Hi, we hire out and service driving games in arcades and shopping centres, and the machines we buy in stand idle too often for want of parts. I'd like us to build our own: a single-seat racing simulator with screen, wheel and pedals that turns, rises and falls, rolls and pitches with the game. About 30 a year, mid-priced: cost counts, but safety and uptime come first.

It carries a rider of up to 120 kg, from a small woman to a tall man, who sets the pedals without tools. It must turn without end at 120 degrees a second, rise 250 mm at 400 mm/s, roll 12 degrees each way and cover 25 degrees of pitch in all. People get in off a step no higher than 300 mm, with no separate stairs, and whatever they tread on takes 1,200 N. It works indoors all day, among spilt drinks and curious fingers. We may not drill the floors. Everything that moves stays inside a fenced circle of 2.5 m, and it weighs no more than 350 kg empty, for the van's lift. It runs on one 230 V, 16 A socket at about 3 kW. Rider and attendant must each be able to stop it, it mustn't sink when the power goes, and gaps that close should follow ISO 13854.

Use the screens and seats we stock: 42-inch monitors with VESA 400 x 200 and M6 threads, and bucket seats with four M8 inserts on a 280 mm square. Our workshop is a sheet-metal and welding shop with a lathe and a mill. There's no money for press tools or moulds at this number, and two fitters with a hoist put it together. Wear parts should come off a dealer's shelf.

# The design

**What the rider weighs on the machine**

The rider is 120 kg, and I estimate the cockpit at 70 kg, so the lifts hold 190 x 9.81 = 1,860 N. Raising that at 400 mm/s takes about 740 W, which the socket allows. No single lift should carry more than half, so I size each for 930 N steadily, with several times that for jolts. Boarding adds 1,200 N on the step, the skirt's side slopes and the cockpit's floor.

**Lifting from beside, not from below**

A lift with 300 mm of stroke, its guides and its joints needs 870 mm from foot hinge to top ball. Stood under the cockpit, it would put the floor about a metre up, and riders would need stairs. I stand three columns beside the cockpit and hang it between them. The tub's floor is then at 508 mm, and the step mat at 236 mm.

Six legs would need six drives and add two motions that nobody asked for. Three legs, each with a hinge, a slide and a ball joint, leave exactly heave, roll and pitch. The front hinges hold the cockpit fore and aft; the rear one holds it sideways. The balls lie 866 mm apart across and 836 mm lengthwise. A roll of 12 degrees moves each front lift by 433 x sin 12 = 90 mm. Nose up 21 degrees takes 836 x sin 21 = 300 mm, practically the whole stroke.

**A lift inside a 72 mm column**

A motor in line with the screw would add its 175 mm and a coupling to the column's height. I put it beside the screw, where the column is 250 mm wide at the foot; the top narrows to 126 mm. A 60 mm motor flange fits the 68 mm inside.

The motor gives 1.9 N m. Through a 16 x 10 ball screw at 90 % that is 1.9 x 0.9 x 2π / 0.01 = 1,070 N. Its peak of 5.7 N m would make 3,200 N and put about 3.2 kN on the turntable's nearest roller, which is rated for 300 kg, so the drive limits it to 5 N m, or 2,800 N. At 3,000 rpm the screw makes 500 mm/s. A ball screw runs backward under load: 930 N turns it with 1.5 N m, so the motor has a 2.2 N m spring brake. Two 9 mm belts run side by side, so that either can hold the rider; its strength is still to be checked.

The nut pushes a chromed tube, 40 mm outside and 28 inside, through a plain bush. A 15 mm profile rail shares the side load with the bush and keeps the nut from turning. Foot block, spine and nut carrier are milled or sawn aluminium 6061; the housing is 2 mm sheet steel.

**Turning without winding up the cords**

A small slewing ring in the middle would leave the columns, about 600 mm out, on the ends of long arms. I put four polyamide rollers on a track of 640 mm radius, just outside the middles of the columns' feet. Two 32008 taper bearings on a fixed hollow spindle centre the table. Eccentric bushes set each roller down on the track.

A 750 W servo with a 25:1 gearbox drives a 20-tooth pinion round a fixed wheel of 100 teeth. The whole ratio of 125 gives 144 degrees a second and 0.87 x 2.4 x 125 = 261 N m; the drive limits peaks to 400 N m. With some 380 kg turning at an assumed 0.5 m radius of gyration, 400 N m gives about 240 degrees/s², before friction. At the wheel's 125 mm pitch radius the teeth see 3.2 kN, so both gears have hardened teeth.

The floor plate lies loose on rubber. With 400 kg on it, friction of 0.5 and a mean radius of 0.5 m, it resists about 980 N m. It is 1,500 mm across, so a rider who steps on the turntable's side, 600 mm out, can't tip it.

**Tall columns on a low frame**

The low step leaves little height for the frame, and the tall columns magnify its twist. Beside the 60 x 30 x 3 side tubes that carry the columns I run girders from roller to roller: 60 x 40 x 3 at the sides and 40 x 80 x 3 at the rear. I estimate a sway of about 5 Hz at mid-stroke, so the controller keeps its cues under 3 Hz.

**What thirty a year allows**

Without press tools, covers and brackets are laser-cut and folded, and frames are sawn tube, welded and powder-coated. Joints and blocks are milled or turned. Welded pads are never quite true, so they are tapped after welding, and the foot hinges run in spherical bearings that line themselves up. The small cord clamp is printed in nylon.

Screen and seat meet the frame at a VESA plate and two drilled bars. The pedals ride on latching seat runners with 240 mm of travel.

**Power, stops and spills**

Mains and the attendant's pendant lead run in a duct let into the floor plate, up the 22 mm bore of the spindle and through a slip ring. The drives sit under the deck, cooled by two fans behind 4 mm slots. Steel wells shut them off from the columns' openings, so spilt drink runs to the floor. One hose beside the rear column feeds the cockpit.

Stop buttons on the pendant, by the rider and on the switch box, with a tilt switch under the seat, lie in one safety loop. A switch for the fence's gate, to be wired into the pendant's lead, belongs there too but isn't in the model yet. The loop cuts the drives' power and the brakes' 24 V, and the brakes close.

**Building and mending it**

The turntable's frame goes over the spindle with its hub and rollers fitted; the pan, wired on the bench, and the yaw drive follow. Each column is built on the bench and screwed to its pads, where dowels catch it while the cockpit is off. Skirt and deck follow; then the hoist sets the cockpit on, and three M12 screws pin it. Bearings, belts, wipers and rollers are catalogue parts. The ball screws have ends machined to order, so a spare must be kept.

**Check against the brief**

The model that follows still lacks the top joints' gaiters, the guard at the rear column's top, the lifts' belt sensors, a brake or catch for their screws and the switch for the fence's gate with its wiring, named below; all five hold up its release.

- Rider of 120 kg: the steady lift force suffices, 1,070 N against 930 N; the fatigue of the frames' welds under jolts has still to be worked out.
- Pedal reach: 240 mm without tools; to be tested with riders.
- Turning: met, endless at 144 degrees/s against 120.
- Heave: met, 300 mm at 500 mm/s against 250 at 400.
- Roll: met, 12 degrees each way. Pitch: met, 25 degrees in all, but only 4 of it nose down, because the cockpit's rear end then nears its column. At full nose up no heave is left, and combined roll and pitch are held within an oval.
- Step: met, 236 mm at the mat against 300. The mat is 240 mm deep and ends just inside the deck's edge; one of 276 would hang 34 mm over it and give way under a foot. From the mat the rider has to clear the side rail, 424 mm higher, so a grab handle of 20 mm round bar is welded on the cross beam, some 810 mm above the mat. Treads for 1,200 N: ribs 115 mm apart carry the side slopes; the 4 mm deck and the tub's 3 mm floor need a sum; all to be tested.
- Floor: met, no fixings.
- Stocked screens and seats: met, with a VESA 400 x 200 plate for M6 screws and four holes for M8 on a 280 mm square.
- Spilt drinks: wells and covers lead them off; to be tested.
- Running all day: not shown; the lives of ball screws, rollers and yaw gears, and the heat of the motors in their closed columns, are to be calculated.
- Fenced circle: met. Pedals drawn out and nose fully up reach about 0.93 m from the axis, against 1.25.
- Mass: estimated at 325 kg, the sum of the pieces; to be weighed.
- Supply: estimated at 13 A, or 3 kW, at full speed. The controller allows 15 A, so short spells go above 3 kW, though not above the socket's 16 A; to be tested.
- Stops and holding without power: provided; to be tested.
- ISO 13854: missed in part. A roll of 14 degrees and 7 nose down would bring the cockpit's rails within 111 mm of the front columns and 105 of the rear one, enough for a hand (100) but not an arm (120). The controller therefore keeps to 12 degrees of roll and 4 nose down, which with 21 up makes the brief's 25 and leaves 122 mm at all three columns. Screw heads on the columns take 3 mm of that, and the half degree to the tilt switch's trip another 3, so an arm's room is still just missed: the end rail and the side rails have to move in by at least 4 mm. The struts park 33 mm from the rear column's top, behind the seat, where only the fence keeps a hand out; a guard there is still to be drawn. The parked tub leaves 275 mm over the deck, less than a head (300) or a body (500) needs. In the top joints, which the rider can reach, gaps close to a few millimetres, where a finger needs 25; their hoods cover them only from above. The grab handle ends some 90 mm from the left joint's ball, so a hand on it is close to these gaps. A runaway could close them further, so the fence is essential. Its gate needs a switch in the safety loop, since only the fence keeps a head or a body from under the tub. Each top joint needs a gaiter all round that leaves 25 mm free over the column's cap; its shape, and how it follows the joint's tilt, are to be worked out.
- Wear parts: met for bearings, belts, wipers and rollers; missed for the ball screws, and for the yaw gears, push rods and tip bushes, which are made to our drawings. Question to the buyer: will a stocked set of these do?
- Workshop and fitters: the yaw gears must be hobbed and hardened outside; assembly by two fitters is to be tried.
- Cost: not costed.

Other weak spots: at a front lift's peak the nearest roller takes 85 % of the 2,800 N and some 450 N of the table's own weight, about 2.8 kN in all, which is close to its rating of 300 kg, or 2.9 kN; that share must be confirmed, or the torque limit lowered, before release. One belt alone doesn't bear the peak pull of 5 / 0.0159 = 314 N, and the rated 119 N must be compared with its maker's rating, so both need regular inspection. The screw has no brake of its own, and the lower buffer can't stop a free fall from the top, so a brake on the screw or another catch must be designed. Each lift needs a sensor that opens the safety loop when either belt breaks, so that the motor's brake holds on the other. Its place in the foot block, and whether one belt outlasts such a stop, must still be checked.

design.py (build123d, millimetres) builds the pieces and their assembly, and ends with product, the parts list, where each made piece names the folder of its shop programs. Its other words: bodies: what moves as one, the first standing still; joins: how the copies of a body hold; joints: a tree, each at 0 in the pose drawn; stops: copies that meet at the end of a range; loops: pins that close a linkage; couples: gears, screws, belts and cables; cables: drawn only; order: each copy with the way it comes from, and how far; show: about six seconds of the product at work; carries: the load of its use; yearly: how many are made in a year; spec: the ratings, loads, sizes and flows of such a product; drives: what moves each axis; tools: tool points with their payload. Part 1 of 5:

FILE: design.py
"""Four-axis racing motion simulator: a turntable for yaw, and three hinged ball-screw columns that carry the cockpit in heave, roll and pitch."""
import math
from functools import cache

from build123d import *


LOW, HIGH = (Align.CENTER, Align.CENTER, Align.MIN), (Align.CENTER, Align.CENTER, Align.MAX)
PX, NX, PY, NY, PZ, NZ = (1, 0, 0), (-1, 0, 0), (0, 1, 0), (0, -1, 0), (0, 0, 1), (0, 0, -1)
BOTH = (-1, 1)
PITCH = {3: 0.5, 4: 0.7, 5: 0.8, 6: 1, 8: 1.25, 10: 1.5, 12: 1.75}
CLEAR = {3: 3.4, 4: 4.5, 5: 5.5, 6: 6.6, 8: 9, 10: 11}
CLINCH = {3: (4.2, 6.3, 1.5), 4: (5.4, 7.9, 2)}  # self-clinching nut: hole, body, height
SUNK = 2.24  # head of an ISO 10642 screw, in diameters
RUN_OUT = 2.5  # pitches of drilled hole under a blind thread
LEAD_IN, GRIP = 0.5, 0.01  # chamfer of a seat; interference of a bearing ring, a side


def at(point, way=PZ):
    """A place with its z along way."""
    return Location(Plane(point, x_dir=PY if abs(way[0]) > 0.9 else PX, z_dir=way))


def ring(d, count, z=0, way=PZ, start=0):
    """Places on a bolt circle."""
    return [Rot(0, 0, start + 360 * k / count) * at((d / 2, 0, z), way) for k in range(count)]


def along(a, b, up=PZ):
    """The place of a tube that runs from a to b, its height toward up."""
    a, b = Vector(a), Vector(b)
    x = (b - a).normalized()
    return Location(Plane((a + b) / 2, x_dir=x, z_dir=Vector(up) - x * x.dot(Vector(up))))


def tan(degrees):
    return math.tan(math.radians(degrees))


# ---------------------------------------------------------------- Data sheets: taper roller bearing 32008, wrapped bush 40 x 44 x 30, shoulder screw 16 x 40, grease nipple M6, rivet nut M6
TAPER_BORE = 40  # bore
TAPER_OD = 68  # outside diameter
TAPER_T = 19  # width in all, back to back
TAPER_B = 19  # width of the inner ring
TAPER_CW = 14.5  # width of the outer ring
TAPER_RI = 1  # inner ring: corner radius at the back, smallest
TAPER_RO = 1.0  # outer ring: corner radius at the back, smallest
TAPER_ROLLER = 6.6  # roller diameter, middle
TAPER_N = 22  # rollers
TAPER_ANGLE = 13.856  # outer raceway from the axis
TAPER_LEAN = 12.358  # roller axis from the shaft's axis
TAPER_APEX = -114.304  # height where the cones meet
TAPER_S = 126.157  # from there to the roller's middle
LINER_BORE = 40  # shaft diameter
LINER_OD = 44  # housing bore
LINER_L = 30  # length
LINER_WALL = 2.0  # wall thickness
LINER_CH = 1  # length of the 20 degree lead-in outside
PIN_D = 16  # shoulder diameter, h8
PIN_L = 40  # shoulder length, +0.25 / 0
PIN_M = 12  # thread, major diameter
PIN_PITCH = 1.75  # thread pitch
PIN_B = 18  # thread length below the shoulder, neck included
PIN_NECK = 9.57  # neck diameter between thread and shoulder
PIN_NECKW = 4  # neck length, without thread
PIN_RELIEF = 2  # grinding relief under the head, where the shoulder doesn't guide
PIN_HEAD = 24  # head diameter
PIN_K = 10  # head height
PIN_HEX = 8  # hexagon socket, across flats
PIN_SOCKET = 6.6  # socket depth
NIPPLE_D = 6  # thread, major diameter
NIPPLE_DEEP = 5.5  # length of the thread
NIPPLE_AF = 7  # hexagon, across flats
NIPPLE_BODY = 3  # height of the hexagon
NIPPLE_ANGLE = 0  # the head's lean from the thread's axis
NIPPLE_Z = 3  # height at which the head's axis leaves the thread's
NIPPLE_OUT = 0  # along the head's axis to its foot
NIPPLE_HEAD = 6.5  # diameter of the head's bead, which the coupler grips
RIVNUT_HOLE, RIVNUT_BODY, RIVNUT_NECK = 9, 8.9, 7.2  # hole in the tube, body, bore of the neck that folds
RIVNUT_HEAD, RIVNUT_HT = 9.9, 0.6  # head: diameter and thickness
RIVNUT_DEEP, RIVNUT_TL = 13.9, 6.5  # length under the head; thread at its far end

# ---------------------------------------------------------------- Floor plate and the fixed half of the yaw joint
PLATE_D, PLATE_T = 1500, 5
UNDERLAY_D, UNDERLAY_T = 1516, 6
PLATE_Z = UNDERLAY_T + PLATE_T
WINDOW_R, SPOKE_W, SPOKES = (180, 560), 100, 6  # lightening windows under the turntable
DUCT_TUBE, DUCT_Y, DUCT_BEVEL = (25, 10, 1.5), (22, 741), 60  # a steel duct, let flush into the plate, takes the flat mains cable and the pendant's lead to the spindle
DUCT_SLOT, MAINS_SLOT, MAINS_HOLE = DUCT_TUBE[0] + 0.2, 32, 44  # slots in the plate and, with room for the beads, in the underlay; the hole under the spindle
DUCT_Z = PLATE_Z - DUCT_TUBE[1] / 2
MAINS_X, LOOP_X, FLAT_T, FLAT_W = 3, -6.5, 5.5, 13  # the cables lie side by side, and are equally thick
SHEATH_T, SHEATH_L, SHEATH_SQUEEZE = 0.7, 50, 0.1  # a rubber sleeve over both lines the duct's mouth
CORD_Z = DUCT_Z - DUCT_TUBE[1] / 2 + DUCT_TUBE[2] + SHEATH_T + FLAT_T / 2
TRUMPET_D, TRUMPET_UP, TRUMPET_LIP, TRUMPET_R = 48, 10, 2, 10  # the bush round which they turn up into the spindle
CLAMP_W, CLAMP_Y, CLAMP_T, CLAMP_WAY, CLAMP_BITE, CLAMP_FLARE = 56, (-10, 23), 4, 21, 0.6, 12  # the clamp at the duct's mouth takes every pull on them
CLAMP_SCREWS = [(s * 21, -2) for s in BOTH]
TRACK_R, TRACK_W, TRACK_T = 640, 80, 3
MODULE, GEAR_TEETH, PINION_TEETH, BACKLASH = 2.5, 100, 20, 0.1  # yaw gearing; the flanks are hardened for 790 MPa at rated torque and 980 at peak
GEAR_T, GEAR_BORE, INDEX_R, INDEX_D = 20, 100, 95, 12
GEAR_SCREWS, SPINDLE_SCREWS, BASE_TAP = ring(150, 6, way=NZ), ring(82, 6, way=NZ), 8
SPINDLE_D, SPINDLE_BORE, SPINDLE_L, SEAL_D, NECK_D = 40, 22, 129, 45, 34  # hollow spindle for two 32008 bearings
TAPER_Z = (42, 116)  # back faces of the two cones
SPINDLE_THREAD = (115, 128)  # M40 x 1.5 for a KM8 lock nut
SEAT_PLAY, SHIELD_T = 0.01, 0.3  # g6: the cones slide on, as on a wheel's stub axle
CONE_SPACER = (46, SPINDLE_D + 0.2, TAPER_Z[1] - TAPER_Z[0] - 2 * TAPER_T)  # outside, bore and length: faced to suit its hub for a light preload; the nut clamps both cones on it
RING_SET_Z = 134

# ---------------------------------------------------------------- Turntable
HALF, CORNER = 600, 125
FRAME_TUBE, FRAME_Z = (60, 30, 3), 35
FRAME_TOP, FRAME_MID, FRAME_IN = FRAME_Z + FRAME_TUBE[1], FRAME_Z + FRAME_TUBE[1] / 2, HALF - FRAME_TUBE[0]
DIAGONAL = (2 * HALF - CORNER) / math.sqrt(2)
LONG_Y, SHORT_X = 150, 240  # inner frame tubes
# A girder backs each side tube that carries a column, from roller to roller. With a rider of 120 kg the seat gives 230 N/mm sideways at mid-stroke and sways at 5.2 Hz;
# the controller keeps its cues under 3 Hz, and a notch filter that follows the stroke keeps that mode out of its jolts
SIDE_GIRDER_TUBE, REAR_GIRDER_TUBE = (60, 40, 3), (40, 80, 3)
LONG_X, SHORT_Y = (-FRAME_IN, FRAME_IN - REAR_GIRDER_TUBE[0]), (LONG_Y + FRAME_TUBE[0] / 2, FRAME_IN - SIDE_GIRDER_TUBE[0])
CENTRE_X, CENTRE_T, CENTRE_Z = (-215, 115), 10, 41  # plate for hub and gearbox
CENTRE_TOP = CENTRE_Z + CENTRE_T
HUB_D, HUB_FLANGE, HUB_Z, HUB_TOP, HUB_WAIST = 84, 124, 33, 114, 60
HUB_SCREWS = ring(104, 6, start=30)
YAW_X = -MODULE * (GEAR_TEETH + PINION_TEETH) / 2
GEARBOX_PILOT, GEARBOX_FLANGE, GEARBOX_SHAFT, GEARBOX_AXIS, GEARBOX_REACH, GEARBOX_RATIO = 80, 10, 20, 112, 70, 25
GEARBOX_SCREWS = ring(100, 4, start=45)
PINION_Z, PINION_W, PINION_L, PINION_HUB, PINION_KEY = 13, 18, 30, 36, (6, 2.8)
PINION_SET = at((0, PINION_HUB / 2, 24), PY)
HOME_AT = (0, INDEX_R)
GREASE_AT = (88, -88)  # nipple over the teeth of the fixed wheel
ARM_T, ARM_W, ARM_X, ARM_Z = 2, 40, 75, 192  # torque arm of the slip ring
ARM_FEET, ARM_TOPS = [(ARM_X + 18, s * 10) for s in BOTH], [(0, s * 12) for s in BOTH]
ROLLER_D, ROLLER_W, ROLLER_HUB, AXLE_D = 80, 35, 40, 12  # rollers on the track, of polyamide for stiffness
ROLLER_Z = PLATE_Z + TRACK_T + ROLLER_D / 2
AXLE_WASHER = (35, 13, 5)  # DIN 6340: one on each side of the hub spans the eccentric's hole, so that the axle's clamp goes through both cheeks
ROLLER_GAP = ROLLER_HUB + 2 * AXLE_WASHER[2] + 0.2  # between the welded cheeks; the axle draws them home
THROW, ECCENTRIC_D, ECCENTRIC_AF, ECCENTRIC_T = 1.5, 19, 24, 4  # two eccentric bushes, turned alike, set each roller down on the track
GUARD_T, GUARD_H, GUARD_SHORT = 3, 16, 4  # strips under the rim that keep fingers from rollers and gears
GUARD_Z = FRAME_Z - GUARD_H
REAR_GIRDER_TOP = GUARD_Z + REAR_GIRDER_TUBE[1]
CHEEK_T, CHEEK_HUMP = 6, (16, 36, 20)  # half widths of the hump over the axle, and its height
PAD_L, PAD_W, PAD_T = 76, 22, 10  # tapped after welding; the drill's run-out in the tube below is left out
TAB_W, TAB_H, TAB_T, TAB_X, TAB_Z = 24, 26, 5, 445, 15  # tabs that hold the skirt's lower edge
PAN_X, PAN_Y, PAN_T, PAN_CUT = 496, 442, 2, 100  # pan for the electrics
PAN_Z = FRAME_TOP + RIVNUT_HT + PAN_T
SKIRT_T, SKIRT_R, SKIRT_FLANGE, SEAM, KNEE_Z = 2, 2, 32, 0.3, 171
DECK_X, DECK_Y, DECK_CORNER, DECK_T, DECK_Z = 500, 438, 55, 4, 226
SKIRT_IN, SKIRT_RISE = HALF - SKIRT_T, DECK_Z - SKIRT_T - KNEE_Z
SKIRT_HALF = HALF - CORNER - SKIRT_T * tan(22.5)
WELL_HALF, WELL_GAP, WELL_HOSE = 168, 4, (26, 40, 127)  # walls that shut the mains gear off from the columns' notches; the hose's slot and its height
RIB_X, STEP_FOOT, STEP_DEEP = (45, 160, 275, 390), 50, 60  # ribs and a beam under the side slopes, on which riders tread
# Two fans behind slots in the right skirt blow room air over the drives and the computer; it leaves by the slit under the rim.
# Together they pass about 110 m3/h, which holds the bay within 8 K of the room at 375 W
FAN_W, FAN_T, FAN_BORE, FAN_HUB, FAN_PITCH, FAN_GUARD_T = 92, 25, 88.2, 37, 82.5, 1.6
FAN_AT = [(sum(bay) / 2, (KNEE_Z - FRAME_TOP) / 2) for bay in (RIB_X[:2], RIB_X[2:])]  # between ribs: x, and the height over the frame
FAN_HOLES = [(s * FAN_PITCH / 2, t * FAN_PITCH / 2) for s in BOTH for t in BOTH]
FAN_SLOT, FAN_SLOT_PITCH, FAN_SLOTS = 4, 6, 14  # too narrow for a finger
VENT_AT, VENT_D, VENT_HOLE = [(x, 66) for x in (220, 364)], 104, 92  # two round vents in the deck, over the computer
PILLAR_AF, PILLAR_STUD, PILLAR_TAP = 17, 17, 14  # deck pillars
EDGE_X, EDGE_Y, INNER_X = DECK_X - SKIRT_FLANGE / 2, DECK_Y - SKIRT_FLANGE / 2, 160
EDGE_PILLARS = [(s * EDGE_X, t * LONG_Y) for s in BOTH for t in BOTH] + [(s * SHORT_X, t * EDGE_Y) for s in BOTH for t in BOTH]
INNER_PILLARS = [(s * INNER_X, t * LONG_Y) for s in BOTH for t in BOTH]
MAT_L, MAT_W, MAT_T, MAT_AT = 430, 240, 6, (150, -316)  # ends 2 inside the deck's edge
DECK_SCREWS = [(x, y) for x, y in EDGE_PILLARS + INNER_PILLARS if abs(x - MAT_AT[0]) > MAT_L / 2 or abs(y - MAT_AT[1]) > MAT_W / 2]  # none under the mat
BOX_L, BOX_W, BOX_H, BOX_X, BOX_LIP, BOX_T = 300, 108, 100, 225, 18, 1.5
BOX_SCREWS = [(s * (BOX_L / 2 - 11), z) for s in BOTH for z in (20, BOX_H - 24)]
BOX_SWITCH, BOX_STOP, PANEL_HOLE = (70, 52), (-30, 52), 22.3  # 22 mm panel holes, IEC 60947-5-1
BOX_BREAKER, BOX_PC, BOX_USB = (112, 52), (-80, 70), (-80, 34)  # breaker, the PC's button and a USB socket
BOX_EARTH = (10, 80)

# ---------------------------------------------------------------- Column: origin on the foot hinge, x along the hinge, y inward, z up the rod
FRONT_X, FRONT_Y, REAR_X, HINGE_Z = -SHORT_X, 558, 596, 110
BALL_Y, BALL_UP = 433, 870
LEAN = math.degrees(math.asin((FRONT_Y - BALL_Y) / BALL_UP))
STROKE, UNDER = 300, 4  # travel above and below the parked place
# The lifts work about mid-stroke and park level. The controller holds the cockpit within the oval of these angles, which keeps its rails 122 from the columns:
# about an arm's room, ISO 13854. Half a degree beyond them a tilt switch opens the stop loop, whatever the controller does.
ROLL_LIMIT, NOSE_DOWN, NOSE_UP = 12, 4, 21
COLUMN_FOOT, COLUMN_HEAD, COLUMN_DEEP, COLUMN_Z, SHEET, LIP = 250, 126, 72, (-30, 798), 2, 18
WEB_Y = COLUMN_DEEP / 2 - SHEET
COVER_Z, COVER_EDGE = (30, 210, 390, 570, 745), 11.5
LEAD_X, LEAD_Z, LEAD_OUT, GROMMET_D = 97, 51, 24, 20
CLIP_X, CLIP_Z, HOSE_D = 19, 200, 22  # the clip sits low: 840 of free hose for a longest span of 760
LUG_X, LUG_T, LUG_R, LUG_L, LUG_FOOT, LUG_HOLES = 128, 22, 22, 72, 12, 58
LUG_DROP = HINGE_Z - FRAME_TOP - PAD_T
DOWEL_D, DOWEL_L, DOWEL_R, FREE_LEAN = 6, 30, 24, (-2, 17)  # a dowel in each lug catches the column at these angles while the cockpit is off
HINGE_OD, HINGE_W, HINGE_BALL_D, HINGE_BALL_W, LUG_BORE = 30, 10, 25, 14, 26  # GE 16 spherical bearings, which line up whatever the welded pads do
COLLAR_D, COLLAR_L = 30, 10
PIN_SEAT, PIN_FLOAT = PIN_L - COLLAR_L - HINGE_BALL_W, 1  # its shoulder's length in the block, and the room left under it
FOOT_X, BLOCK_Y, FOOT_Z, BOSS_X, BOSS_Z = 117, (-31.5, WEB_Y), (-18, 24), (-48, 26), 42  # inside of the column from here on
HINGE_X = FOOT_X + COLLAR_L + HINGE_BALL_W / 2
LUG_SEAT = HINGE_X + HINGE_W / 2 - LUG_X  # depth of the race's seat; each lug's shoulder takes the side force one way
BELT_C, BELT_ROOM, BELT_TOP, PULLEY_TEETH, BELT_PITCH = 62.5, 39, 13, 20, 5
LIFT_BELT_W, BELT_GAP = 9, 0.5  # two belts side by side; either holds the rider on the motor's brake
THRUST_OD, THRUST_W, THRUST_FLOOR, JOURNAL, DRIVE_END = 32, 10, 26, 12, 10  # two 7201 bearings
THRUST_Z = BOSS_Z - 2 * THRUST_W
CAP_W, CAP_T, CAP_HOLE = 52, 4, 20
CAP_SCREWS = [at((s * 19, t * 19, 0)) for s in BOTH for t in BOTH]
LIFT_SERVO = dict(frame=60, length=175, pilot=50, circle=70, hole=5.5, shaft=14, out=30, key=5, flange=8)  # 60 mm servo flange
YAW_SERVO = dict(frame=80, length=165, pilot=70, circle=90, hole=6.6, shaft=19, out=35, key=6, flange=10)  # 80 mm servo flange
TENSION = 1  # the lift motor shifts this far each way to tighten its belts
# A jack screw in the boss pushes the motor's flange until each belt, plucked through the window, rings at 320 Hz, which is 60 N a span; then the motor's nuts are tightened.
JACK_HOLE, JACK_TAP, JACK_HEAD = at((BOSS_X[1], -11, FOOT_Z[1] + 5.5), PX), 8.5, 2.8
JACK_OUT = BELT_C - LIFT_SERVO["frame"] / 2 - JACK_HEAD - BOSS_X[1]
BELT_WINDOW, BELT_WINDOW_D = at((24, BLOCK_Y[0], 2), NY), 16
GUARD_SCREWS, NUT_NOTCH = [at((x, s * 25.5, FOOT_Z[0]), NZ) for s, x in zip(BOTH, (10, BELT_C))], 14
MOTOR_HOLES = [Pos(BELT_C, 0, FOOT_Z[1]) * p for p in ring(LIFT_SERVO["circle"], 4, start=45)]
SCREW_D, SCREW_L, LEAD, NUT_D, NUT_L, NUT_FLANGE = 16, 500, 10, 28, 57, 10
NUT_SCREWS = ring(38, 4, way=NZ, start=45)
CARRIER_X, CARRIER_Y, CARRIER_H, CARRIER_Z, CARRIAGE_UP = 24, 26, 75, 100, 33
CARRIAGE_HOLES = [at((CARRIER_X, s * 19, CARRIAGE_UP + t * 15), PX) for s in BOTH for t in BOTH]
ROD_D, ROD_BORE, ROD_THREAD, ROD_PITCH, ROD_END = 40, 28, 35, 1.5, 18
JAM_D, JAM_H, ROD_NECK = 52, 8, 13  # the rod is turned until its head lines up with the fork, and a KM7 nut locks it on the carrier; the thread that stands out of the carrier
SPANNER_D, SPANNER_HOLES = 4.2, [at((0, s * ROD_D / 2, 12), (0, s, 0)) for s in BOTH]  # for a pin spanner, DIN 1810 B
HEAD_W, HEAD_DEEP, HEAD_UNDER, HEAD_OVER = 48, 50, 52, 25
HEAD_NECK = (46, 11)  # leaves 25 for fingers between the head and the column's cap, and the lower buffer 14 of stroke
CARRIER_TOP = CARRIER_Z + CARRIER_H
ROD_Z = (CARRIER_TOP + ROD_NECK, BALL_UP - HEAD_UNDER)
STRIKER_W, STRIKER_T, LOWER_BUFFER = 48, 5, (44, 24)  # the buffer takes some 60 J before the head meets the cap
STRIKER_Z = CARRIER_Z - NUT_FLANGE - STRIKER_T
SPINE_T, SPINE_W, SPINE_Z = 12, 60, (FOOT_Z[1], 780)
SPINE_Y = WEB_Y - SPINE_W / 2
SPINE_X = BOSS_X[0]
SPINE_WEB = [at((SPINE_X - SPINE_T / 2, WEB_Y, 180 + 120 * k), PY) for k in range(5)]  # screwed along its edge, the spine passes the carriage's side load into the housing's web
RAIL_L, RAIL_Z, RAIL_PITCH, RAIL_HOLES = 410, 288, 60, 7
RAIL_SCREWS = [at((SPINE_X, 0, RAIL_Z + RAIL_PITCH * (k - RAIL_HOLES // 2)), PX) for k in range(RAIL_HOLES)]
GUIDE_H, GUIDE_BORE, WIPER_D, WIPER_H = 40, LINER_OD, 50, 7
GUIDE_Z = COLUMN_Z[1] - GUIDE_H
FOOT_SPINE, GUIDE_SPINE = ([at((SPINE_X, s * 15, z), NX) for s in BOTH] for z in (33, GUIDE_Z + 9))
FOOT_WEB = [at((s * 102, WEB_Y, z), PY) for s in BOTH for z in (-8, 14)]
GUIDE_WEB = [at((s * 34, WEB_Y, GUIDE_Z + 24), PY) for s in BOTH]
TOP_SCREWS = [at((s * 36, 0, COLUMN_Z[1])) for s in BOTH]
FOOT_PINS = [at((s * FOOT_X, 0, 0), (s, 0, 0)) for s in BOTH]
SIDE_TAP, TOP_TAP, NUT_TAP, CAP_TAP = 15, 12, 11.5, 10  # depths of the blind threads
FOOT_EARTH = at((-LEAD_X, -18, FOOT_Z[1])) * Rot(0, 0, 90)
SENSOR_L, SENSOR_GAP, CARRIAGE_UNDER = 26, 1, 4.3  # the sensors switch at 2, and are set by their thread
SENSOR_OUT = CARRIAGE_UNDER - SENSOR_GAP
SENSOR_Y, SENSOR_TRIP = 21, (-3, STROKE - 2)  # 13 from the rail and from the housing's web; the lifts at which they switch
FLAG_T, FLAG_Z, FLAG_Y, FLAG_X, FLAG_SET = 1.5, (-10, 76), 17, -8, 2  # a steel flag on the nut carrier, longer than the carriage, is what they see; its slots set it
FLAG_SCREWS = [at((-14, CARRIER_Y, CARRIAGE_UP + z), PY) for z in (0, 30)]
SENSOR_HOLES = [at((SPINE_X - SPINE_T, SENSOR_Y, CARRIER_Z + end + lift), NX) for end, lift in zip(FLAG_Z, SENSOR_TRIP)]
BUFFER_H, STOP_H, STOP_NOSE, STOP_BORE = 15, 30, 29, ROD_D + 2
STOP_Z = CARRIER_TOP + JAM_H + STROKE + BUFFER_H
STOP_SPINE = [at((SPINE_X, s * 15, STOP_Z + 9), NX) for s in BOTH]

# ---------------------------------------------------------------- Top joint: origin at the ball, x along the pin, y toward the cockpit
SWIVEL_OD, SWIVEL_W, BALL_D, BALL_W, BALL_BORE = 35, 12, 29, 20, 17  # GEH 17 spherical bearing
HEAD_MOUTH, HEAD_SHOULDER, CLIP_GROOVE, CLIP_BORE = 42, 31, (37, 1.6), 30.5  # a spiral retaining ring, which has no lugs and clears the ball by 2
SPACER_D, SPACER_BORE = 17.5, 12.2
FORK_GAP, FORK_W, FORK_R, FORK_THROAT, FORK_BACK = 76, 104, 22, 42, 62  # the back keeps the rear bracket 25 from the column's cap, for fingers
FORK_HOLE, FORK_HEAD, FORK_SINK, FORK_TAP, FORK_NOSE = 12.5, 20, 4, 17, 8.5  # hole for the pin and seat of its head, depth of the M6 threads, radius in the throat
FORK_SCREWS = [at((s * (FORK_W + FORK_GAP) / 4, FORK_BACK, t * 12), PY) for s in BOTH for t in BOTH]
BRACKET_T, BRACKET_R, BRACKET_W, BRACKET_UP, BRACKET_NOSE, BRACKET_LOW, HANGER_LOW = 6, 10, 110, 44, 27, 27, 58
GUSSET_T, HOOD_GUSSET = 4, (27, -15)  # the gusset under each hood: its foot on the wall, and its tip

# ---------------------------------------------------------------- Cockpit
TUBE, RAIL_X, RAIL_Y, RAIL_TOP = (40, 40, 2), (-480, 413), 240, 660
T = TUBE[0]
RAIL_MID = RAIL_TOP - T / 2
BEAM_TOP, POST_X, POST_LEAN = 978, -290, 8
BEAM_UNDER, BEAM_Y = BEAM_TOP - FRAME_TUBE[1], BALL_Y - FORK_BACK - BRACKET_T
APEX_TUBE = (T, T, 3)  # a gusset shuts each end, and braces the rear bracket up to the top of its fork
APEX_X, APEX_Z, APEX_L = REAR_X - FORK_BACK - BRACKET_T - T / 2, 936, 124
STRUT_FOOT, STRUT_HEAD = (RAIL_X[1] - T / 2, 208, RAIL_TOP), (APEX_X, 31, APEX_Z - T / 2)
TUB_T, TUB_Y, TUB_FLOOR, TUB_Z, TUB_KNEE, TUB_X, TUB_RAKE = 3, 232, 170, 505, 575, (-465, 301), 30
PERF_D, PERF_PITCH, PERF_LANDS = 12, 21, ((38, 68), (178, 230))  # the upright band is plain between these x
BAR_W, BAR_T, BAR_X, BAR_TOP, SEAT_HOLE_Y = 50, 10, (-10, 270), 656, 140  # seat bars with four M8 holes
MONITOR_W, MONITOR_H, MONITOR_X, MONITOR_Z, MONITOR_T = 1040, 578, -527, 1182, 32
SCREEN_W, SCREEN_H, SCREEN_UP = 900, 482, 17
VESA, VESA_T = (400, 200), 6  # VESA MIS-F 400 x 200, M6
VESA_HOLES = [(s * VESA[0] / 2, t * VESA[1] / 2) for s in BOTH for t in BOTH]
MAST_X, MAST_DIP, MAST_TOP = MONITOR_X - MONITOR_T - VESA_T - FRAME_TUBE[1] / 2, 20, 1320  # the monitor's mast reaches out from the cross beam, above the rider's feet
MAST_ROOT = (FRONT_X - FRAME_TUBE[0] / 2, 0, BEAM_TOP - 16)
MAST_KNEE = MAST_ROOT[2] - (MAST_ROOT[0] - MAST_X) * tan(MAST_DIP)
SHELF_T = 5
SHELF_TOP = BEAM_TOP + SHELF_T
HANDLE_D, HANDLE_W, HANDLE_H, HANDLE_R, HANDLE_Y = 20, 180, 70, 40, -240  # grab handle on the cross beam, for the climb from the step mat
WHEEL_AT, WHEEL_TILT, WHEEL_D, GRIP_D = (-95, 0, 1035), 13, 266, 30
WHEEL_SCREWS = [(x, s * 55) for x in (-282, -192) for s in BOTH]
SHIFT_AT, RIDER_STOP = (-85, 200), (-78, 290)  # the rider's stop button, beside the shifter and 590 from his shoulder
SHIFT_SCREWS = [(SHIFT_AT[0] - 42, SHIFT_AT[1] + s * 24) for s in BOTH]
PEDAL_X, PEDAL_HALF, PEDAL_REST, PEDAL_SWING = -425, 124, 18, 22  # pedal set
PEDAL_SCREWS = [(s * 90, t * 110) for s in BOTH for t in BOTH]
# The pedals ride on latching runners. Pushed home they suit a child or a small woman; a man of middle height draws them out 160, a tall one 230
RUNNER_L, RUNNER_W, RUNNER_H, RUNNER_Y, RUNNER_TRAVEL = 360, 32, 24, 148, 240
RUNNER_X = TUB_X[0] + RUNNER_L / 2
RUNNER_AT = [(RUNNER_X, s * RUNNER_Y) for s in BOTH]
RUNNER_HOLES, SLIDE_HOLES = [(x, 0) for x in (-155, -50, 155)], [(x, 0) for x in (-168, -22)]
TRAY_T, TRAY_X, TRAY_HALF, TRAY_BRIM, TRAY_UP = 2, (-120, 132), 125, 31, 4.5
HOSE_X, ANCHOR_X, ANCHOR_BUSH_D = 91, 357, 18
TUB_EARTH = (HOSE_X + 90, 0)
ANCHOR_BUSH_R = ANCHOR_BUSH_D / 2 - 0.05
JUNCTION_SCREWS = [(s * 32, s * 32) for s in BOTH]
TILT_AT, TILT_SIZE, TILT_SCREWS = (HOSE_X, -120), (70, 50, 30), [(s * 25, 0) for s in BOTH]  # the tilt switch, under the seat
# Seat: the shell's back line (x, z), its edge (x, z), half its width and the padding's depth, from the front lip to the top of the headrest.
SEAT_ROWS = [(-42, 676, -46, 728, 200, 40), (-20, 663, -24, 774, 226, 62), (45, 662, 42, 808, 238, 66), (160, 662, 140, 832, 240, 58), (275, 662, 212, 858, 238, 60),
             (364, 676, 246, 880, 233, 76), (406, 750, 276, 912, 231, 62), (434, 845, 318, 960, 232, 56), (468, 955, 378, 1018, 228, 54), (498, 1060, 403, 1085, 232, 50),
             (517, 1138, 383, 1148, 252, 50), (529, 1195, 372, 1203, 266, 50), (539, 1245, 394, 1250, 254, 50), (548, 1290, 450, 1295, 190, 50), (557, 1335, 487, 1338, 138, 52),
             (566, 1395, 494, 1396, 122, 56), (570, 1448, 506, 1448, 106, 52), (564, 1476, 518, 1476, 80, 38), (552, 1493, 532, 1493, 40, 17)]
BEZEL_Y, BEZEL_T, BEZEL_W = 241, 18, 8
BOLSTER, SLOT_Y, SLOT_Z, BELT_W, WEBBING = 34, 58, 1243, 50, 2

# ---------------------------------------------------------------- Electrics on the pan
DRIVE_AT, DRIVE_EARS = [(x, 290) for x in (-225, -75, 75, 225)], [(s * 50, s * 88) for s in BOTH]
PC_AT, PC_EARS = (275, 0), [(s * 70, t * 108) for s in BOTH for t in BOTH]
FILTER_AT, FILTER_EARS = (-410, -270), [(0, s * 62) for s in BOTH]
SUPPLY_AT, SUPPLY_HOLES = (40, -310), [(s * 58.5, t * 38.5) for s in BOTH for t in BOTH]
BOARD_AT, BOARD_SIZE, BOARD_T, STANDOFF_H = (290, -295), (160, 100), 1.6, 10
BOARD_HOLES = [(s * (BOARD_SIZE[0] / 2 - 5), t * (BOARD_SIZE[1] / 2 - 5)) for s in BOTH for t in BOTH]
# Sockets on the board: the four drives along one edge, the sensors and the fans along the other, the supplies at the end.
PORTS = dict(right=(-52.5, 42), yaw=(-17.5, 42), left=(17.5, 42), rear=(52.5, 42), left_ends=(-50, -42), right_ends=(-25, -42), rear_ends=(0, -42), home=(25, -42), fan_1=(48, -42), fan_2=(62, -42),
             supply=(-72, -14), current=(-72, 0), safe=(-72, 14), usb=(78, 0))
DIN_AT, DIN_L = (-215, -300), 250  # 35 mm rail, EN 60715
DIN_SCREWS = [(s * (DIN_L / 2 - 8), 0) for s in BOTH]
TRANSDUCER_X, TERMINAL_X, CONTACTOR_X, RELAY_X = -298, -257, (-210, -163), -127
PLUG_D, PLUG_Y, LUG_TAIL = 44, 960, 20
PENDANT_AT, PENDANT_SIZE, PENDANT_BUTTONS = (-420, 1130), (74, 140, 53), [(0, s * 32) for s in BOTH]  # the attendant holds it, on 5 m of lead, outside the circle that the machine sweeps
SOCKET_AT, SOCKET_H, SOCKET_UP = (430, 0), 62, 46  # the hose's box, and the height of its fitting, which clears the rear girder
# Earth studs on the pan, one for each wire: x, y, and the way that the lug points.
EARTHS = dict(supply=(-330, -385, 0), left=(-290, -420, 180), right=(-190, 420, 0), rear=(485, -55, 270), skirt=(-400, -80, 180), panel=(-462, -215, 180))


# ================================================================ Features that many pieces share
def core(d, pitch=None):
    """The tapping drill."""
    return round(d - (pitch or PITCH[d]) + 0.01, 1)


@cache
def tapped(d, depth):
    """A blind tapped hole down from z = 0, with its drilled run-out and point."""
    r, end = core(d) / 2, depth + RUN_OUT * PITCH[d]
    with BuildPart() as hole:
        with BuildSketch(Plane.XZ):
            Polygon((0, 0), (0, -end - r * tan(31)), (r, -end), (r, -depth), (d / 2, -depth), (d / 2, 0), align=None)
        revolve(axis=Axis.Z)
    return hole.part


@cache
def sunk(d, depth):
    """A countersunk clearance hole down from z = 0."""
    r, head = CLEAR[d] / 2, SUNK * d / 2
    with BuildPart() as hole:
        with BuildSketch(Plane.XZ):
            Polygon((0, 0), (0, -depth), (r, -depth), (r, r - head), (head, 0), align=None)
        revolve(axis=Axis.Z)
    return hole.part


def turned(profile):
    """A body turned about z from its (radius, z) outline."""
    with BuildPart() as body:
        with BuildSketch(Plane.XZ):
            with BuildLine():
                Polyline(*profile, close=True)
            make_face()
        revolve(axis=Axis.Z)
    return body.part


def sleeve(outside, inside, z0, z1):
    return turned([(inside / 2, z0), (outside / 2, z0), (outside / 2, z1), (inside / 2, z1)])


def tube_radius(section):
    return 1.5 * section[2]


def sawn(section, length, start=(0, 0), end=(0, 0)):
    """Box tube along x, centred; start and end are the (mitre, bevel) of its cuts."""
    w, h, wall = section
    with BuildPart() as tube:
        with BuildSketch(Plane.YZ):
            RectangleRounded(w, h, tube_radius(section))
            RectangleRounded(w - 2 * wall, h - 2 * wall, tube_radius(section) - wall, mode=Mode.SUBTRACT)
        extrude(amount=length / 2 + w + h, both=True)
        for side, (mitre, bevel) in zip(BOTH, (start, end)):
            split(bisect_by=Plane((side * length / 2, 0, 0), z_dir=Vector(1, -tan(mitre), -tan(bevel)) * -side), keep=Keep.TOP)
    return tube.part


def edge(face, a, b):
    """The plane of a flat, set on its edge from a to b; a flange grows to the left."""
    a, b = face.from_local_coords(a), face.from_local_coords(b)
    return Plane(a, x_dir=b - a, z_dir=face.z_dir)


def bend(face, spans, angle, t, r):
    """Sheet bends along the x axis of face, on which the metal lies t thick, and the plane of the flange beyond. A positive angle folds up."""
    height = t + r if angle > 0 else -r
    axis = Axis((0, 0, height), PX if angle > 0 else NX)
    knuckles = [face * Solid.revolve(Face(Wire.make_polygon([(a, 0, 0), (b, 0, 0), (b, 0, t), (a, 0, t)])), abs(angle), axis) for a, b in spans]
    return knuckles, Plane(face.location * Pos(0, 0, height) * Rot(angle, 0, 0) * Pos(0, 0, -height))


def seen(face, point):
    """Where a point lies on a flat."""
    p = face.to_local_coords(Vector(point))
    return p.X, p.Y


def mirrored(half):
    """An outline symmetric about its y axis, from its right half, counter-clockwise."""
    return [*half, *[(-x, y) for x, y in reversed(half) if x]]


def octagon(x, y, cut):
    return mirrored([(x - cut, -y), (x, cut - y), (x, y - cut), (x - cut, y)])


def gear_outline(teeth):
    """Involute teeth of 20 degrees, one of them on +x."""
    pitch = MODULE * teeth / 2
    base, root, tip = pitch * math.cos(math.radians(20)), pitch - 1.25 * MODULE, pitch + MODULE
    involute = lambda r: math.tan(a := math.acos(min(base / r, 1))) - a
    half = lambda r: (math.pi * MODULE / 2 - BACKLASH) / (2 * pitch) + involute(pitch) - involute(r)
    radii = [max(base, root) + (tip - max(base, root)) * k / 4 for k in range(5)]
    spot = lambda r, a: (r * math.cos(a), r * math.sin(a))
    with BuildSketch() as outline:
        with BuildLine():
            for k in range(teeth):
                mid, step = 2 * math.pi * k / teeth, 2 * math.pi / teeth
                for side in BOTH:
                    ThreePointArc(*[spot(r, mid + side * half(r)) for r in radii[::2]])
                    if base > root:
                        Line(spot(root, mid + side * half(base)), spot(base, mid + side * half(base)))
                Line(spot(tip, mid - half(tip)), spot(tip, mid + half(tip)))
                Line(spot(root, mid + half(root)), spot(root, mid + step - half(root)))
        make_face()
    return outline.sketch


def windows():
    with BuildSketch() as sketch:
        Circle(WINDOW_R[1])
        Circle(WINDOW_R[0], mode=Mode.SUBTRACT)
        with PolarLocations(WINDOW_R[1] / 2, SPOKES, start_angle=90):
            Rectangle(WINDOW_R[1] + 20, SPOKE_W, mode=Mode.SUBTRACT)
        fillet(sketch.vertices(), 25)
    return sketch.sketch


def moved(centre, points):
    return [(centre[0] + x, centre[1] + y) for x, y in points]


# ================================================================ Floor plate and yaw joint
CLAMP_HOLES = moved((0, DUCT_Y[1]), CLAMP_SCREWS)
DUCT = (DUCT_TUBE, DUCT_Y[1] - DUCT_Y[0], (0, 0), (0, -DUCT_BEVEL))  # the bevel lays its floor bare for the clamp


def make_floor_plate():
    with BuildPart() as plate:
        with BuildSketch():
            Circle(PLATE_D / 2)
            add(windows(), mode=Mode.SUBTRACT)
            Circle(MAINS_HOLE / 2, mode=Mode.SUBTRACT)
            Rectangle(DUCT_SLOT, PLATE_D, align=(Align.CENTER, Align.MIN), mode=Mode.SUBTRACT)
        extrude(amount=PLATE_T)
        with Locations(*GEAR_SCREWS, *SPINDLE_SCREWS):
            Hole(CLEAR[BASE_TAP] / 2)
        with Locations(*CLAMP_HOLES):
            Hole(4 / 2)
    return plate.part


def make_underlay():
    with BuildPart() as underlay:
        with BuildSketch():
            Circle(UNDERLAY_D / 2)
            add(windows(), mode=Mode.SUBTRACT)
            Circle(WINDOW_R[0] / 2, mode=Mode.SUBTRACT)  # room for the screw heads
            Rectangle(MAINS_SLOT, UNDERLAY_D, align=(Align.CENTER, Align.MIN), mode=Mode.SUBTRACT)
            with Locations((0, UNDERLAY_D / 2)):  # room for the cord clamp's cheeks
                Rectangle(CLAMP_W + 4, UNDERLAY_D - PLATE_D + 2, mode=Mode.SUBTRACT)
        extrude(amount=UNDERLAY_T)
    return underlay.part


def make_cord_duct():
    with BuildPart() as duct:
        add(sawn(*DUCT))
    return duct.part


def trumpet_outside():
    """From the lip to the top. The plate holds its shoulder up in the spindle."""
    r, lip = TRUMPET_D / 2, MAINS_HOLE / 2 - 0.3
    return [(lip, -TRUMPET_LIP), (lip, 0), (r, 0), (r, TRUMPET_UP)]


TRUMPET_CENTRE = (SPINDLE_BORE / 2 + TRUMPET_R, TRUMPET_R - TRUMPET_LIP)
TRUMPET_ARC = [(TRUMPET_CENTRE[0], -TRUMPET_LIP), (SPINDLE_BORE / 2, TRUMPET_CENTRE[1])]


def make_cord_bush():
    """Its lip hangs below the duct's roof, so that the cables meet no steel edge."""
    with BuildPart() as bush:
        with BuildSketch(Plane.XZ):
            with BuildLine():
                Polyline(TRUMPET_ARC[0], *trumpet_outside(), (SPINDLE_BORE / 2, TRUMPET_UP), TRUMPET_ARC[1])
                RadiusArc(*TRUMPET_ARC, TRUMPET_R)
            make_face()
        revolve(axis=Axis.Z)
    return bush.part


CLAMP_LOW, CLAMP_RIM = CORD_Z + FLAT_T / 2 + SHEATH_T - CLAMP_BITE - PLATE_Z, PLATE_D / 2 + 0.5 - DUCT_Y[1]
CLAMP_TONGUE = [(-5, 0), (-3.5, CLAMP_LOW), (4, CLAMP_LOW), (CLAMP_RIM, CLAMP_LOW + 1.5), (CLAMP_Y[1], 0)]


def make_cord_clamp():
    """Origin on the plate, over the duct's mouth. Its tongue presses the sleeved cables on the duct's floor; its cheeks and rounded lid lead them out."""
    with BuildPart() as clamp:
        with BuildSketch(Plane.YZ) as side:
            Polygon((CLAMP_Y[0], 0), *CLAMP_TONGUE, (CLAMP_Y[1], CLAMP_T), (CLAMP_Y[0], CLAMP_T), align=None)
            fillet(side.vertices().group_by(Axis.X)[-1].sort_by(Axis.Y)[0], 3)
        extrude(amount=CLAMP_WAY / 2, both=True)
        for low, y0 in ((0, CLAMP_Y[0]), (-DUCT_TUBE[1], CLAMP_RIM)):
            with BuildSketch(Plane.XY.offset(low)) as plan:
                with Locations((CLAMP_WAY / 2, y0)):
                    Rectangle((CLAMP_W - CLAMP_WAY) / 2, CLAMP_Y[1] - y0, align=Align.MIN)
                if low:
                    fillet(plan.vertices().group_by(Axis.Y)[-1].sort_by(Axis.X)[0], CLAMP_FLARE)
                mirror(about=Plane.YZ)
            extrude(amount=-low or CLAMP_T)
        with Locations(*[(*p, CLAMP_T) for p in CLAMP_SCREWS]):
            add(sunk(4, CLAMP_T), mode=Mode.SUBTRACT)
    return clamp.part


def make_track():
    with BuildPart() as track:
        with BuildSketch():
            Circle(TRACK_R + TRACK_W / 2)
            Circle(TRACK_R - TRACK_W / 2, mode=Mode.SUBTRACT)
        extrude(amount=TRACK_T)
    return track.part


def make_yaw_gear():
    with BuildPart() as gear:
        extrude(gear_outline(GEAR_TEETH), amount=GEAR_T, dir=PZ)
        Hole(GEAR_BORE / 2)
        with Locations(*GEAR_SCREWS):
            Hole(BASE_TAP / 2)
        with Locations(HOME_AT):
            Hole(INDEX_D / 2)  # marks the boarding position
    return gear.part


def spindle_outside():
    """From the top face down to the flange's underside."""
    c, r, flange = LEAD_IN, SPINDLE_D / 2 - SEAT_PLAY, GEAR_BORE / 2 - 0.02
    shoulder, end = TAPER_Z[0] - PLATE_Z, SPINDLE_THREAD[1] - PLATE_Z
    return [(NECK_D / 2 - c, SPINDLE_L), (NECK_D / 2, SPINDLE_L - c), (NECK_D / 2, end), (r - 1.2, end), (r, end - 1.2), (r, shoulder),
            (SEAL_D / 2 - c, shoulder), (SEAL_D / 2, shoulder - 3 * c), (SEAL_D / 2, GEAR_T), (flange - c, GEAR_T), (flange, GEAR_T - c), (flange, 0)]


def spindle_mouth():
    """The seat of the cord bush."""
    r, deep = TRUMPET_D / 2 + 0.1, TRUMPET_UP + 0.1
    return [(r + LEAD_IN, 0), (r, LEAD_IN), (r, deep), (SPINDLE_BORE / 2, deep)]


RING_SET = at((NECK_D / 2, 0, RING_SET_Z - PLATE_Z), PX)


def make_spindle():
    with BuildPart() as spindle:
        add(turned([*spindle_outside(), *spindle_mouth(), (SPINDLE_BORE / 2, SPINDLE_L)]))
        with Locations(*SPINDLE_SCREWS):
            Cylinder(BASE_TAP / 2, GEAR_T, align=HIGH, mode=Mode.SUBTRACT)
        with Locations(RING_SET):
            Cylinder(2.5, NECK_D / 2, align=HIGH, mode=Mode.SUBTRACT)  # M5, locks the slip ring's stem
    return spindle.part


HUB_L = HUB_TOP - HUB_Z
HUB_SEATS = (TAPER_Z[0] + TAPER_T - HUB_Z, TAPER_Z[1] - TAPER_T - HUB_Z)


def hub_outside():
    r = HUB_D / 2 - 0.02
    return [(r - 1, HUB_L), (r, HUB_L - 1), (r, CENTRE_Z - HUB_Z), (HUB_FLANGE / 2, CENTRE_Z - HUB_Z), (HUB_FLANGE / 2, 0)]


def make_hub():
    r, c = TAPER_OD / 2 - GRIP, LEAD_IN
    with BuildPart() as hub:
        add(turned([*hub_outside(), (r + c, 0), (r, c), (r, HUB_SEATS[0]), (HUB_WAIST / 2, HUB_SEATS[0]), (HUB_WAIST / 2, HUB_SEATS[1]), (r, HUB_SEATS[1]), (r, HUB_L - c), (r + c, HUB_L)]))
        with Locations(*HUB_SCREWS):
            Hole(8 / 2)
    return hub.part


def make_cone_spacer():
    outside, bore, length = CONE_SPACER
    with BuildPart() as spacer:
        Cylinder(outside / 2, length, align=LOW)
        Hole(bore / 2)
        chamfer(spacer.edges().filter_by(GeomType.CIRCLE).group_by(SortBy.RADIUS)[0].sort_by(Axis.Z)[0], 2 * LEAD_IN)
    return spacer.part


def make_pinion():
    with BuildPart() as pinion:
        extrude(gear_outline(PINION_TEETH), amount=PINION_W, dir=PZ)
        Cylinder(PINION_HUB / 2, PINION_L, align=LOW)
        Hole(GEARBOX_SHAFT / 2)
        chamfer(pinion.edges().filter_by(GeomType.CIRCLE).group_by(Axis.Z)[-1], LEAD_IN)
        Box(GEARBOX_SHAFT / 2 + PINION_KEY[1], PINION_KEY[0], PINION_L, align=(Align.MIN, Align.CENTER, Align.MIN), mode=Mode.SUBTRACT)  # keyway, DIN 6885
        with Locations(PINION_SET):
            Cylinder(2.5, PINION_HUB / 2, align=HIGH, mode=Mode.SUBTRACT)
    return pinion.part


def make_slip_ring_arm():
    t, rise = ARM_T, ARM_Z - CENTRE_TOP
    upright = Plane((ARM_X, 0, 0), x_dir=PY, z_dir=PX)
    with BuildPart() as arm:
        with BuildSketch(upright):
            with Locations((0, (rise + t) / 2)):
                Rectangle(ARM_W, rise - 3 * t)
        extrude(amount=t)
        for ends, angle, length, holes in ((((ARM_W / 2, 2 * t), (-ARM_W / 2, 2 * t)), 90, 26, ARM_FEET), (((-ARM_W / 2, rise - t), (ARM_W / 2, rise - t)), -90, ARM_X + 14, ARM_TOPS)):
            knuckle, leg = bend(edge(upright, *ends), [(0, ARM_W)], angle, t, t)
            add(knuckle)
            with BuildSketch(leg) as flat:
                Rectangle(ARM_W, length, align=Align.MIN)
                fillet(flat.vertices().group_by(Axis.Y)[-1], 4)
                with Locations(*[seen(leg, p) for p in holes]):
                    Circle(CLEAR[4] / 2, mode=Mode.SUBTRACT)
            extrude(amount=t)
    return arm.part


# ================================================================ Turntable frame
MITRE = FRAME_TUBE[0] * tan(22.5)
# Sawn tubes: section, length on the axis, and the (mitre, bevel) of both cuts.
SIDE_TUBE = (FRAME_TUBE, 2 * (HALF - CORNER) - MITRE, (22.5, 0), (-22.5, 0))
CORNER_TUBE = (FRAME_TUBE, CORNER * math.sqrt(2) - MITRE, (22.5, 0), (-22.5, 0))
LONG_TUBE, SHORT_TUBE = (FRAME_TUBE, LONG_X[1] - LONG_X[0]), (FRAME_TUBE, SHORT_Y[1] - SHORT_Y[0])
CHEEK_IN = TRACK_R - ROLLER_GAP / 2 - CHEEK_T
SIDE_GIRDER, REAR_GIRDER = ((tube, 2 * (CHEEK_IN * math.sqrt(2) - FRAME_IN) + tube[0], (-45, 0), (45, 0)) for tube in (SIDE_GIRDER_TUBE, REAR_GIRDER_TUBE))
LONG_HOLES = [at((s * x - sum(LONG_X) / 2, 0, FRAME_TUBE[1] / 2)) for x in (INNER_X, EDGE_X) for s in BOTH]
SHORT_HOLES = [at((EDGE_Y - sum(SHORT_Y) / 2, 0, FRAME_TUBE[1] / 2))]


def make_side_tube():
    with BuildPart() as tube:
        add(sawn(*SIDE_TUBE))
    return tube.part


def make_corner_tube():
    with BuildPart() as tube:
        add(sawn(*CORNER_TUBE))
    return tube.part


def make_side_girder():
    with BuildPart() as tube:
        add(sawn(*SIDE_GIRDER))
    return tube.part


def make_rear_girder():
    with BuildPart() as tube:
        add(sawn(*REAR_GIRDER))
    return tube.part


def make_long_tube():
    with BuildPart() as tube:
        add(sawn(*LONG_TUBE))
        with Locations(*LONG_HOLES):
            Cylinder(RIVNUT_HOLE / 2, FRAME_TUBE[2], align=HIGH, mode=Mode.SUBTRACT)  # rivet nuts for the pillars
    return tube.part


def make_short_tube():
    with BuildPart() as tube:
        add(sawn(*SHORT_TUBE))
        with Locations(*SHORT_HOLES):
            Cylinder(RIVNUT_HOLE / 2, FRAME_TUBE[2], align=HIGH, mode=Mode.SUBTRACT)
    return tube.part


SIDE_GUARD_L, CORNER_GUARD_L = SIDE_TUBE[1] - GUARD_SHORT, CORNER_TUBE[1] - GUARD_SHORT


def make_side_guard():
    with BuildPart() as strip:
        Box(SIDE_GUARD_L, GUARD_T, GUARD_H)
    return strip.part


def make_corner_guard():
    with BuildPart() as strip:
        Box(CORNER_GUARD_L, GUARD_T, GUARD_H)
    return strip.part


CENTRE_W = 2 * LONG_Y - FRAME_TUBE[0]

def make_centre_plate():
    with BuildPart() as plate:
        with BuildSketch():
            with Locations((sum(CENTRE_X) / 2, 0)):
                Rectangle(CENTRE_X[1] - CENTRE_X[0], CENTRE_W)
        extrude(amount=CENTRE_T)
        Hole(HUB_D / 2)
        with Locations(*HUB_SCREWS):
            Hole(CLEAR[8] / 2)
        with Locations((YAW_X, 0)):
            Hole(GEARBOX_PILOT / 2)
            with Locations(*GEARBOX_SCREWS):
                Hole(6 / 2)
        with Locations(HOME_AT):
            Hole(8 / 2)  # M8 x 1 for the home sensor
        with Locations(*ARM_FEET):
            Hole(4 / 2)
        with Locations(GREASE_AT):
            Hole(6 / 2)
    return plate.part


def roller_cheek(radius, bottom, top):
    """Spans a corner of the frame, its outer face at radius."""
    half, low, high = FRAME_IN * math.sqrt(2) - radius, bottom - ROLLER_Z, top - ROLLER_Z
    with BuildPart() as cheek:
        with BuildSketch():
            Polygon(*mirrored([(half, low), (half, high), (CHEEK_HUMP[1], high), (CHEEK_HUMP[0], CHEEK_HUMP[2])]), align=None)
            with Locations((THROW, 0)):
                Circle(ECCENTRIC_D / 2 + 0.15, mode=Mode.SUBTRACT)
        extrude(amount=CHEEK_T)
    return cheek.part


def make_inner_cheek():
    """Deep enough to take the girders' ends."""
    return roller_cheek(CHEEK_IN + CHEEK_T, GUARD_Z, FRAME_TOP + WELL_GAP / 2)


def make_outer_cheek():
    return roller_cheek(TRACK_R + ROLLER_GAP / 2 + CHEEK_T, FRAME_Z + 1, FRAME_TOP - 1)


ECCENTRIC_L, ECCENTRIC_BORE = CHEEK_T - 0.5, AXLE_D + 0.2


def eccentric_spigot():
    """From the tip to the flange."""
    r = ECCENTRIC_D / 2
    return [(r - LEAD_IN, -ECCENTRIC_L), (r, LEAD_IN - ECCENTRIC_L), (r, 0)]


def make_eccentric():
    """The axle clamps its flange on the cheek."""
    with BuildPart() as bush:
        with BuildSketch():
            RegularPolygon(ECCENTRIC_AF / 2, 6, major_radius=False)
        extrude(amount=ECCENTRIC_T)
        add(turned([(0, -ECCENTRIC_L), *eccentric_spigot(), (0, 0)]))
        with Locations((-THROW, 0)):
            Hole(ECCENTRIC_BORE / 2)
    return bush.part


def make_hinge_pad():
    with BuildPart() as pad:
        with BuildSketch():
            RectangleRounded(PAD_W, PAD_L, 3)
            with GridLocations(0, LUG_HOLES, 1, 2):
                Circle(8 / 2, mode=Mode.SUBTRACT)
        extrude(amount=PAD_T)
    return pad.part


def make_skirt_tab():
    with BuildPart() as tab:
        with BuildSketch() as flat:
            Rectangle(TAB_W, TAB_H, align=(Align.CENTER, Align.MIN))
            fillet(flat.vertices().group_by(Axis.Y)[-1], 5)
            with Locations((0, TAB_Z)):
                Circle(5 / 2, mode=Mode.SUBTRACT)
        extrude(amount=TAB_T)
    return tab.part


PAN_M4 = [p for centre in DRIVE_AT for p in moved(centre, DRIVE_EARS)] + moved(PC_AT, PC_EARS) + moved(FILTER_AT, FILTER_EARS) + moved(DIN_AT, DIN_SCREWS)


def make_pan():
    with BuildPart() as pan:
        with BuildSketch():
            Polygon(*octagon(PAN_X, PAN_Y, PAN_CUT), align=None)
            with Locations((sum(CENTRE_X) / 2, 0)):
                RectangleRounded(CENTRE_X[1] - CENTRE_X[0] - 6, CENTRE_W - 20, 10, mode=Mode.SUBTRACT)
            for d, spots in ((CLEAR[6], EDGE_PILLARS + INNER_PILLARS), (CLINCH[4][0], PAN_M4), (5, [p[:2] for p in EARTHS.values()]), (CLEAR[4], moved(SOCKET_AT, JUNCTION_SCREWS)),
                             (CLEAR[3], moved(SUPPLY_AT, SUPPLY_HOLES)), (4.2, moved(BOARD_AT, BOARD_HOLES))):
                with Locations(*spots):
                    Circle(d / 2, mode=Mode.SUBTRACT)
        extrude(amount=PAN_T)
    return pan.part


EDGE_PILLAR_L, INNER_PILLAR_L = DECK_Z - SKIRT_T - PAN_Z, DECK_Z - PAN_Z


def pillar_stud():
    """M6, from the tip to the shoulder."""
    return [(2.3, -PILLAR_STUD), (3, 0.7 - PILLAR_STUD), (3, 0)]


def pillar(length):
    with BuildPart() as post:
        with BuildSketch():
            RegularPolygon(PILLAR_AF / 2, 6, major_radius=False)
        extrude(amount=length)
        add(turned([(0, -PILLAR_STUD), *pillar_stud(), (0, 0)]))
        with Locations((0, 0, length)):
            add(tapped(5, PILLAR_TAP), mode=Mode.SUBTRACT)
    return post.part


def make_edge_pillar():
    return pillar(EDGE_PILLAR_L)


def make_inner_pillar():
    return pillar(INNER_PILLAR_L)


# ================================================================ Skirt, deck and switch box
def fan_opening():
    """Slots over the fan's bore, and the holes of its studs."""
    with BuildSketch() as opening:
        for k in range(FAN_SLOTS):
            y = FAN_SLOT_PITCH * (k - (FAN_SLOTS - 1) / 2)
            with Locations((0, y)):
                SlotOverall(round(math.sqrt(FAN_BORE ** 2 - 4 * y ** 2)) - 2, FAN_SLOT)
        with Locations(*FAN_HOLES):
            Circle(4 / 2)
    return opening.sketch


def skirt_panel(half, ends, run, screws=(), notch=None, window=None, earth=None, fans=()):
    """One facet: x along it, y inward, origin at the foot of its inner face. ends: its top corners; notch: (x, half width in the wall, half width in the slope, depth)."""
    t, r, slope, length = SKIRT_T, SKIRT_R, math.degrees(math.atan2(SKIRT_RISE, run)), math.hypot(SKIRT_RISE, run)
    knee, crest = r * tan(45 - slope / 2), r * tan(slope / 2)
    a, b = (s * (half - SEAM) + (e - s * half) * knee / length for s, e in zip(BOTH, ends))
    c, d, height = ends[0] + SEAM, ends[1] - SEAM, KNEE_Z - FRAME_TOP - knee
    with BuildPart() as panel:
        with BuildSketch(Plane.XZ):
            Polygon((0.02 - half, height - 6), (0.02 - half, 0), (half - 0.02, 0), (half - 0.02, height - 6), (b, height), (a, height), align=None)
            if notch:
                with Locations((notch[0], 0)):
                    Rectangle(2 * notch[1], 4 * height, mode=Mode.SUBTRACT)
            if screws:
                with Locations(*[(s * TAB_X, TAB_Z) for s in BOTH]):
                    Circle(CLEAR[6] / 2, mode=Mode.SUBTRACT)
            if fans:
                with Locations(*fans):
                    add(fan_opening(), mode=Mode.SUBTRACT)
        extrude(amount=t)
        knuckle, roof = bend(edge(Plane.XZ, (0, height), (1, height)), [(a, notch[0] - notch[1]), (notch[0] + notch[1], b)] if notch else [(a, b)], slope - 90, t, r)
        add(knuckle)
        top = length - knee - crest
        with BuildSketch(roof):
            Polygon((a, 0), (b, 0), (d, top), (c, top), align=None)
            if notch:
                with Locations((notch[0], 0)):
                    RectangleRounded(2 * notch[2], 2 * notch[3], 4, mode=Mode.SUBTRACT)
                    Rectangle(2 * notch[1], 8, mode=Mode.SUBTRACT)
            if window:
                with Locations((window, top / 2)):
                    RectangleRounded(BOX_L - 100, BOX_W - 48, 10, mode=Mode.SUBTRACT)
        extrude(amount=t)
        knuckle, flange = bend(edge(roof, (0, top), (1, top)), [(c, d)], -slope, t, r)
        add(knuckle)
        wide = SKIRT_FLANGE - crest
        with BuildSketch(flange):
            Polygon((c, 0), (d, 0), (d - wide * tan(22.5), wide), (c + wide * tan(22.5), wide), align=None)
            if screws:
                with Locations(*[(x, SKIRT_FLANGE / 2 - crest) for x in screws]):
                    Circle(CLEAR[6] / 2, mode=Mode.SUBTRACT)
            if earth:
                with Locations((earth, SKIRT_FLANGE / 2 - crest)):
                    Circle(5 / 2, mode=Mode.SUBTRACT)
        extrude(amount=t)
    return panel.part


SIDE_FACET = (SKIRT_HALF, (DECK_CORNER - DECK_X, DECK_X - DECK_CORNER), SKIRT_IN - DECK_Y, (-SHORT_X, SHORT_X))
END_FACET = (SKIRT_HALF, (DECK_CORNER - DECK_Y, DECK_Y - DECK_CORNER), SKIRT_IN - DECK_X, (-LONG_Y, LONG_Y))
CORNER_IN = DIAGONAL - SKIRT_T
CORNER_HALF, CORNER_RUN = (SKIRT_IN - SKIRT_HALF) / math.sqrt(2), CORNER_IN - (DECK_X + DECK_Y - DECK_CORNER) / math.sqrt(2)
CORNER_ENDS = [(DECK_X - DECK_Y + s * DECK_CORNER) / math.sqrt(2) for s in BOTH]
FRONT_NOTCH, REAR_NOTCH = (136, 126, 138), (166, 126, 84)  # deep enough to leave 25 for fingers at the end of the swing


def make_left_skirt():
    return skirt_panel(*SIDE_FACET, notch=(FRONT_X, *FRONT_NOTCH))


def make_right_skirt():
    return skirt_panel(*SIDE_FACET, notch=(-FRONT_X, *FRONT_NOTCH), fans=[(-x, z) for x, z in FAN_AT])


def make_front_skirt():
    return skirt_panel(*END_FACET, window=BOX_X, earth=-EARTHS["skirt"][1])


def make_rear_skirt():
    return skirt_panel(*END_FACET, notch=(0, *REAR_NOTCH))


def make_skirt_corner_a():
    return skirt_panel(CORNER_HALF, CORNER_ENDS, CORNER_RUN)


def make_skirt_corner_b():
    return skirt_panel(CORNER_HALF, [-e for e in reversed(CORNER_ENDS)], CORNER_RUN)


def under_slope(facet, y):
    """The height of a facet's slope over the frame, that far in from its wall."""
    return KNEE_Z - FRAME_TOP + y * SKIRT_RISE / facet[2]


def well_depth(facet, notch):
    """From the skirt's wall to just behind the end of a notch."""
    slope = math.atan2(SKIRT_RISE, facet[2])
    return (SKIRT_R * math.tan(math.pi / 4 - slope / 2) + notch[2]) * math.cos(slope) + 1


def well_leads(facet, notch, lean):
    """Where a column's leads pass its well, level with their way out of the column."""
    z = HINGE_Z - FRAME_TOP + LEAD_Z * math.cos(math.radians(lean)) - (WEB_Y + LEAD_OUT) * math.sin(math.radians(lean))
    return [at((s * LEAD_X, well_depth(facet, notch), z), PY) for s in BOTH]
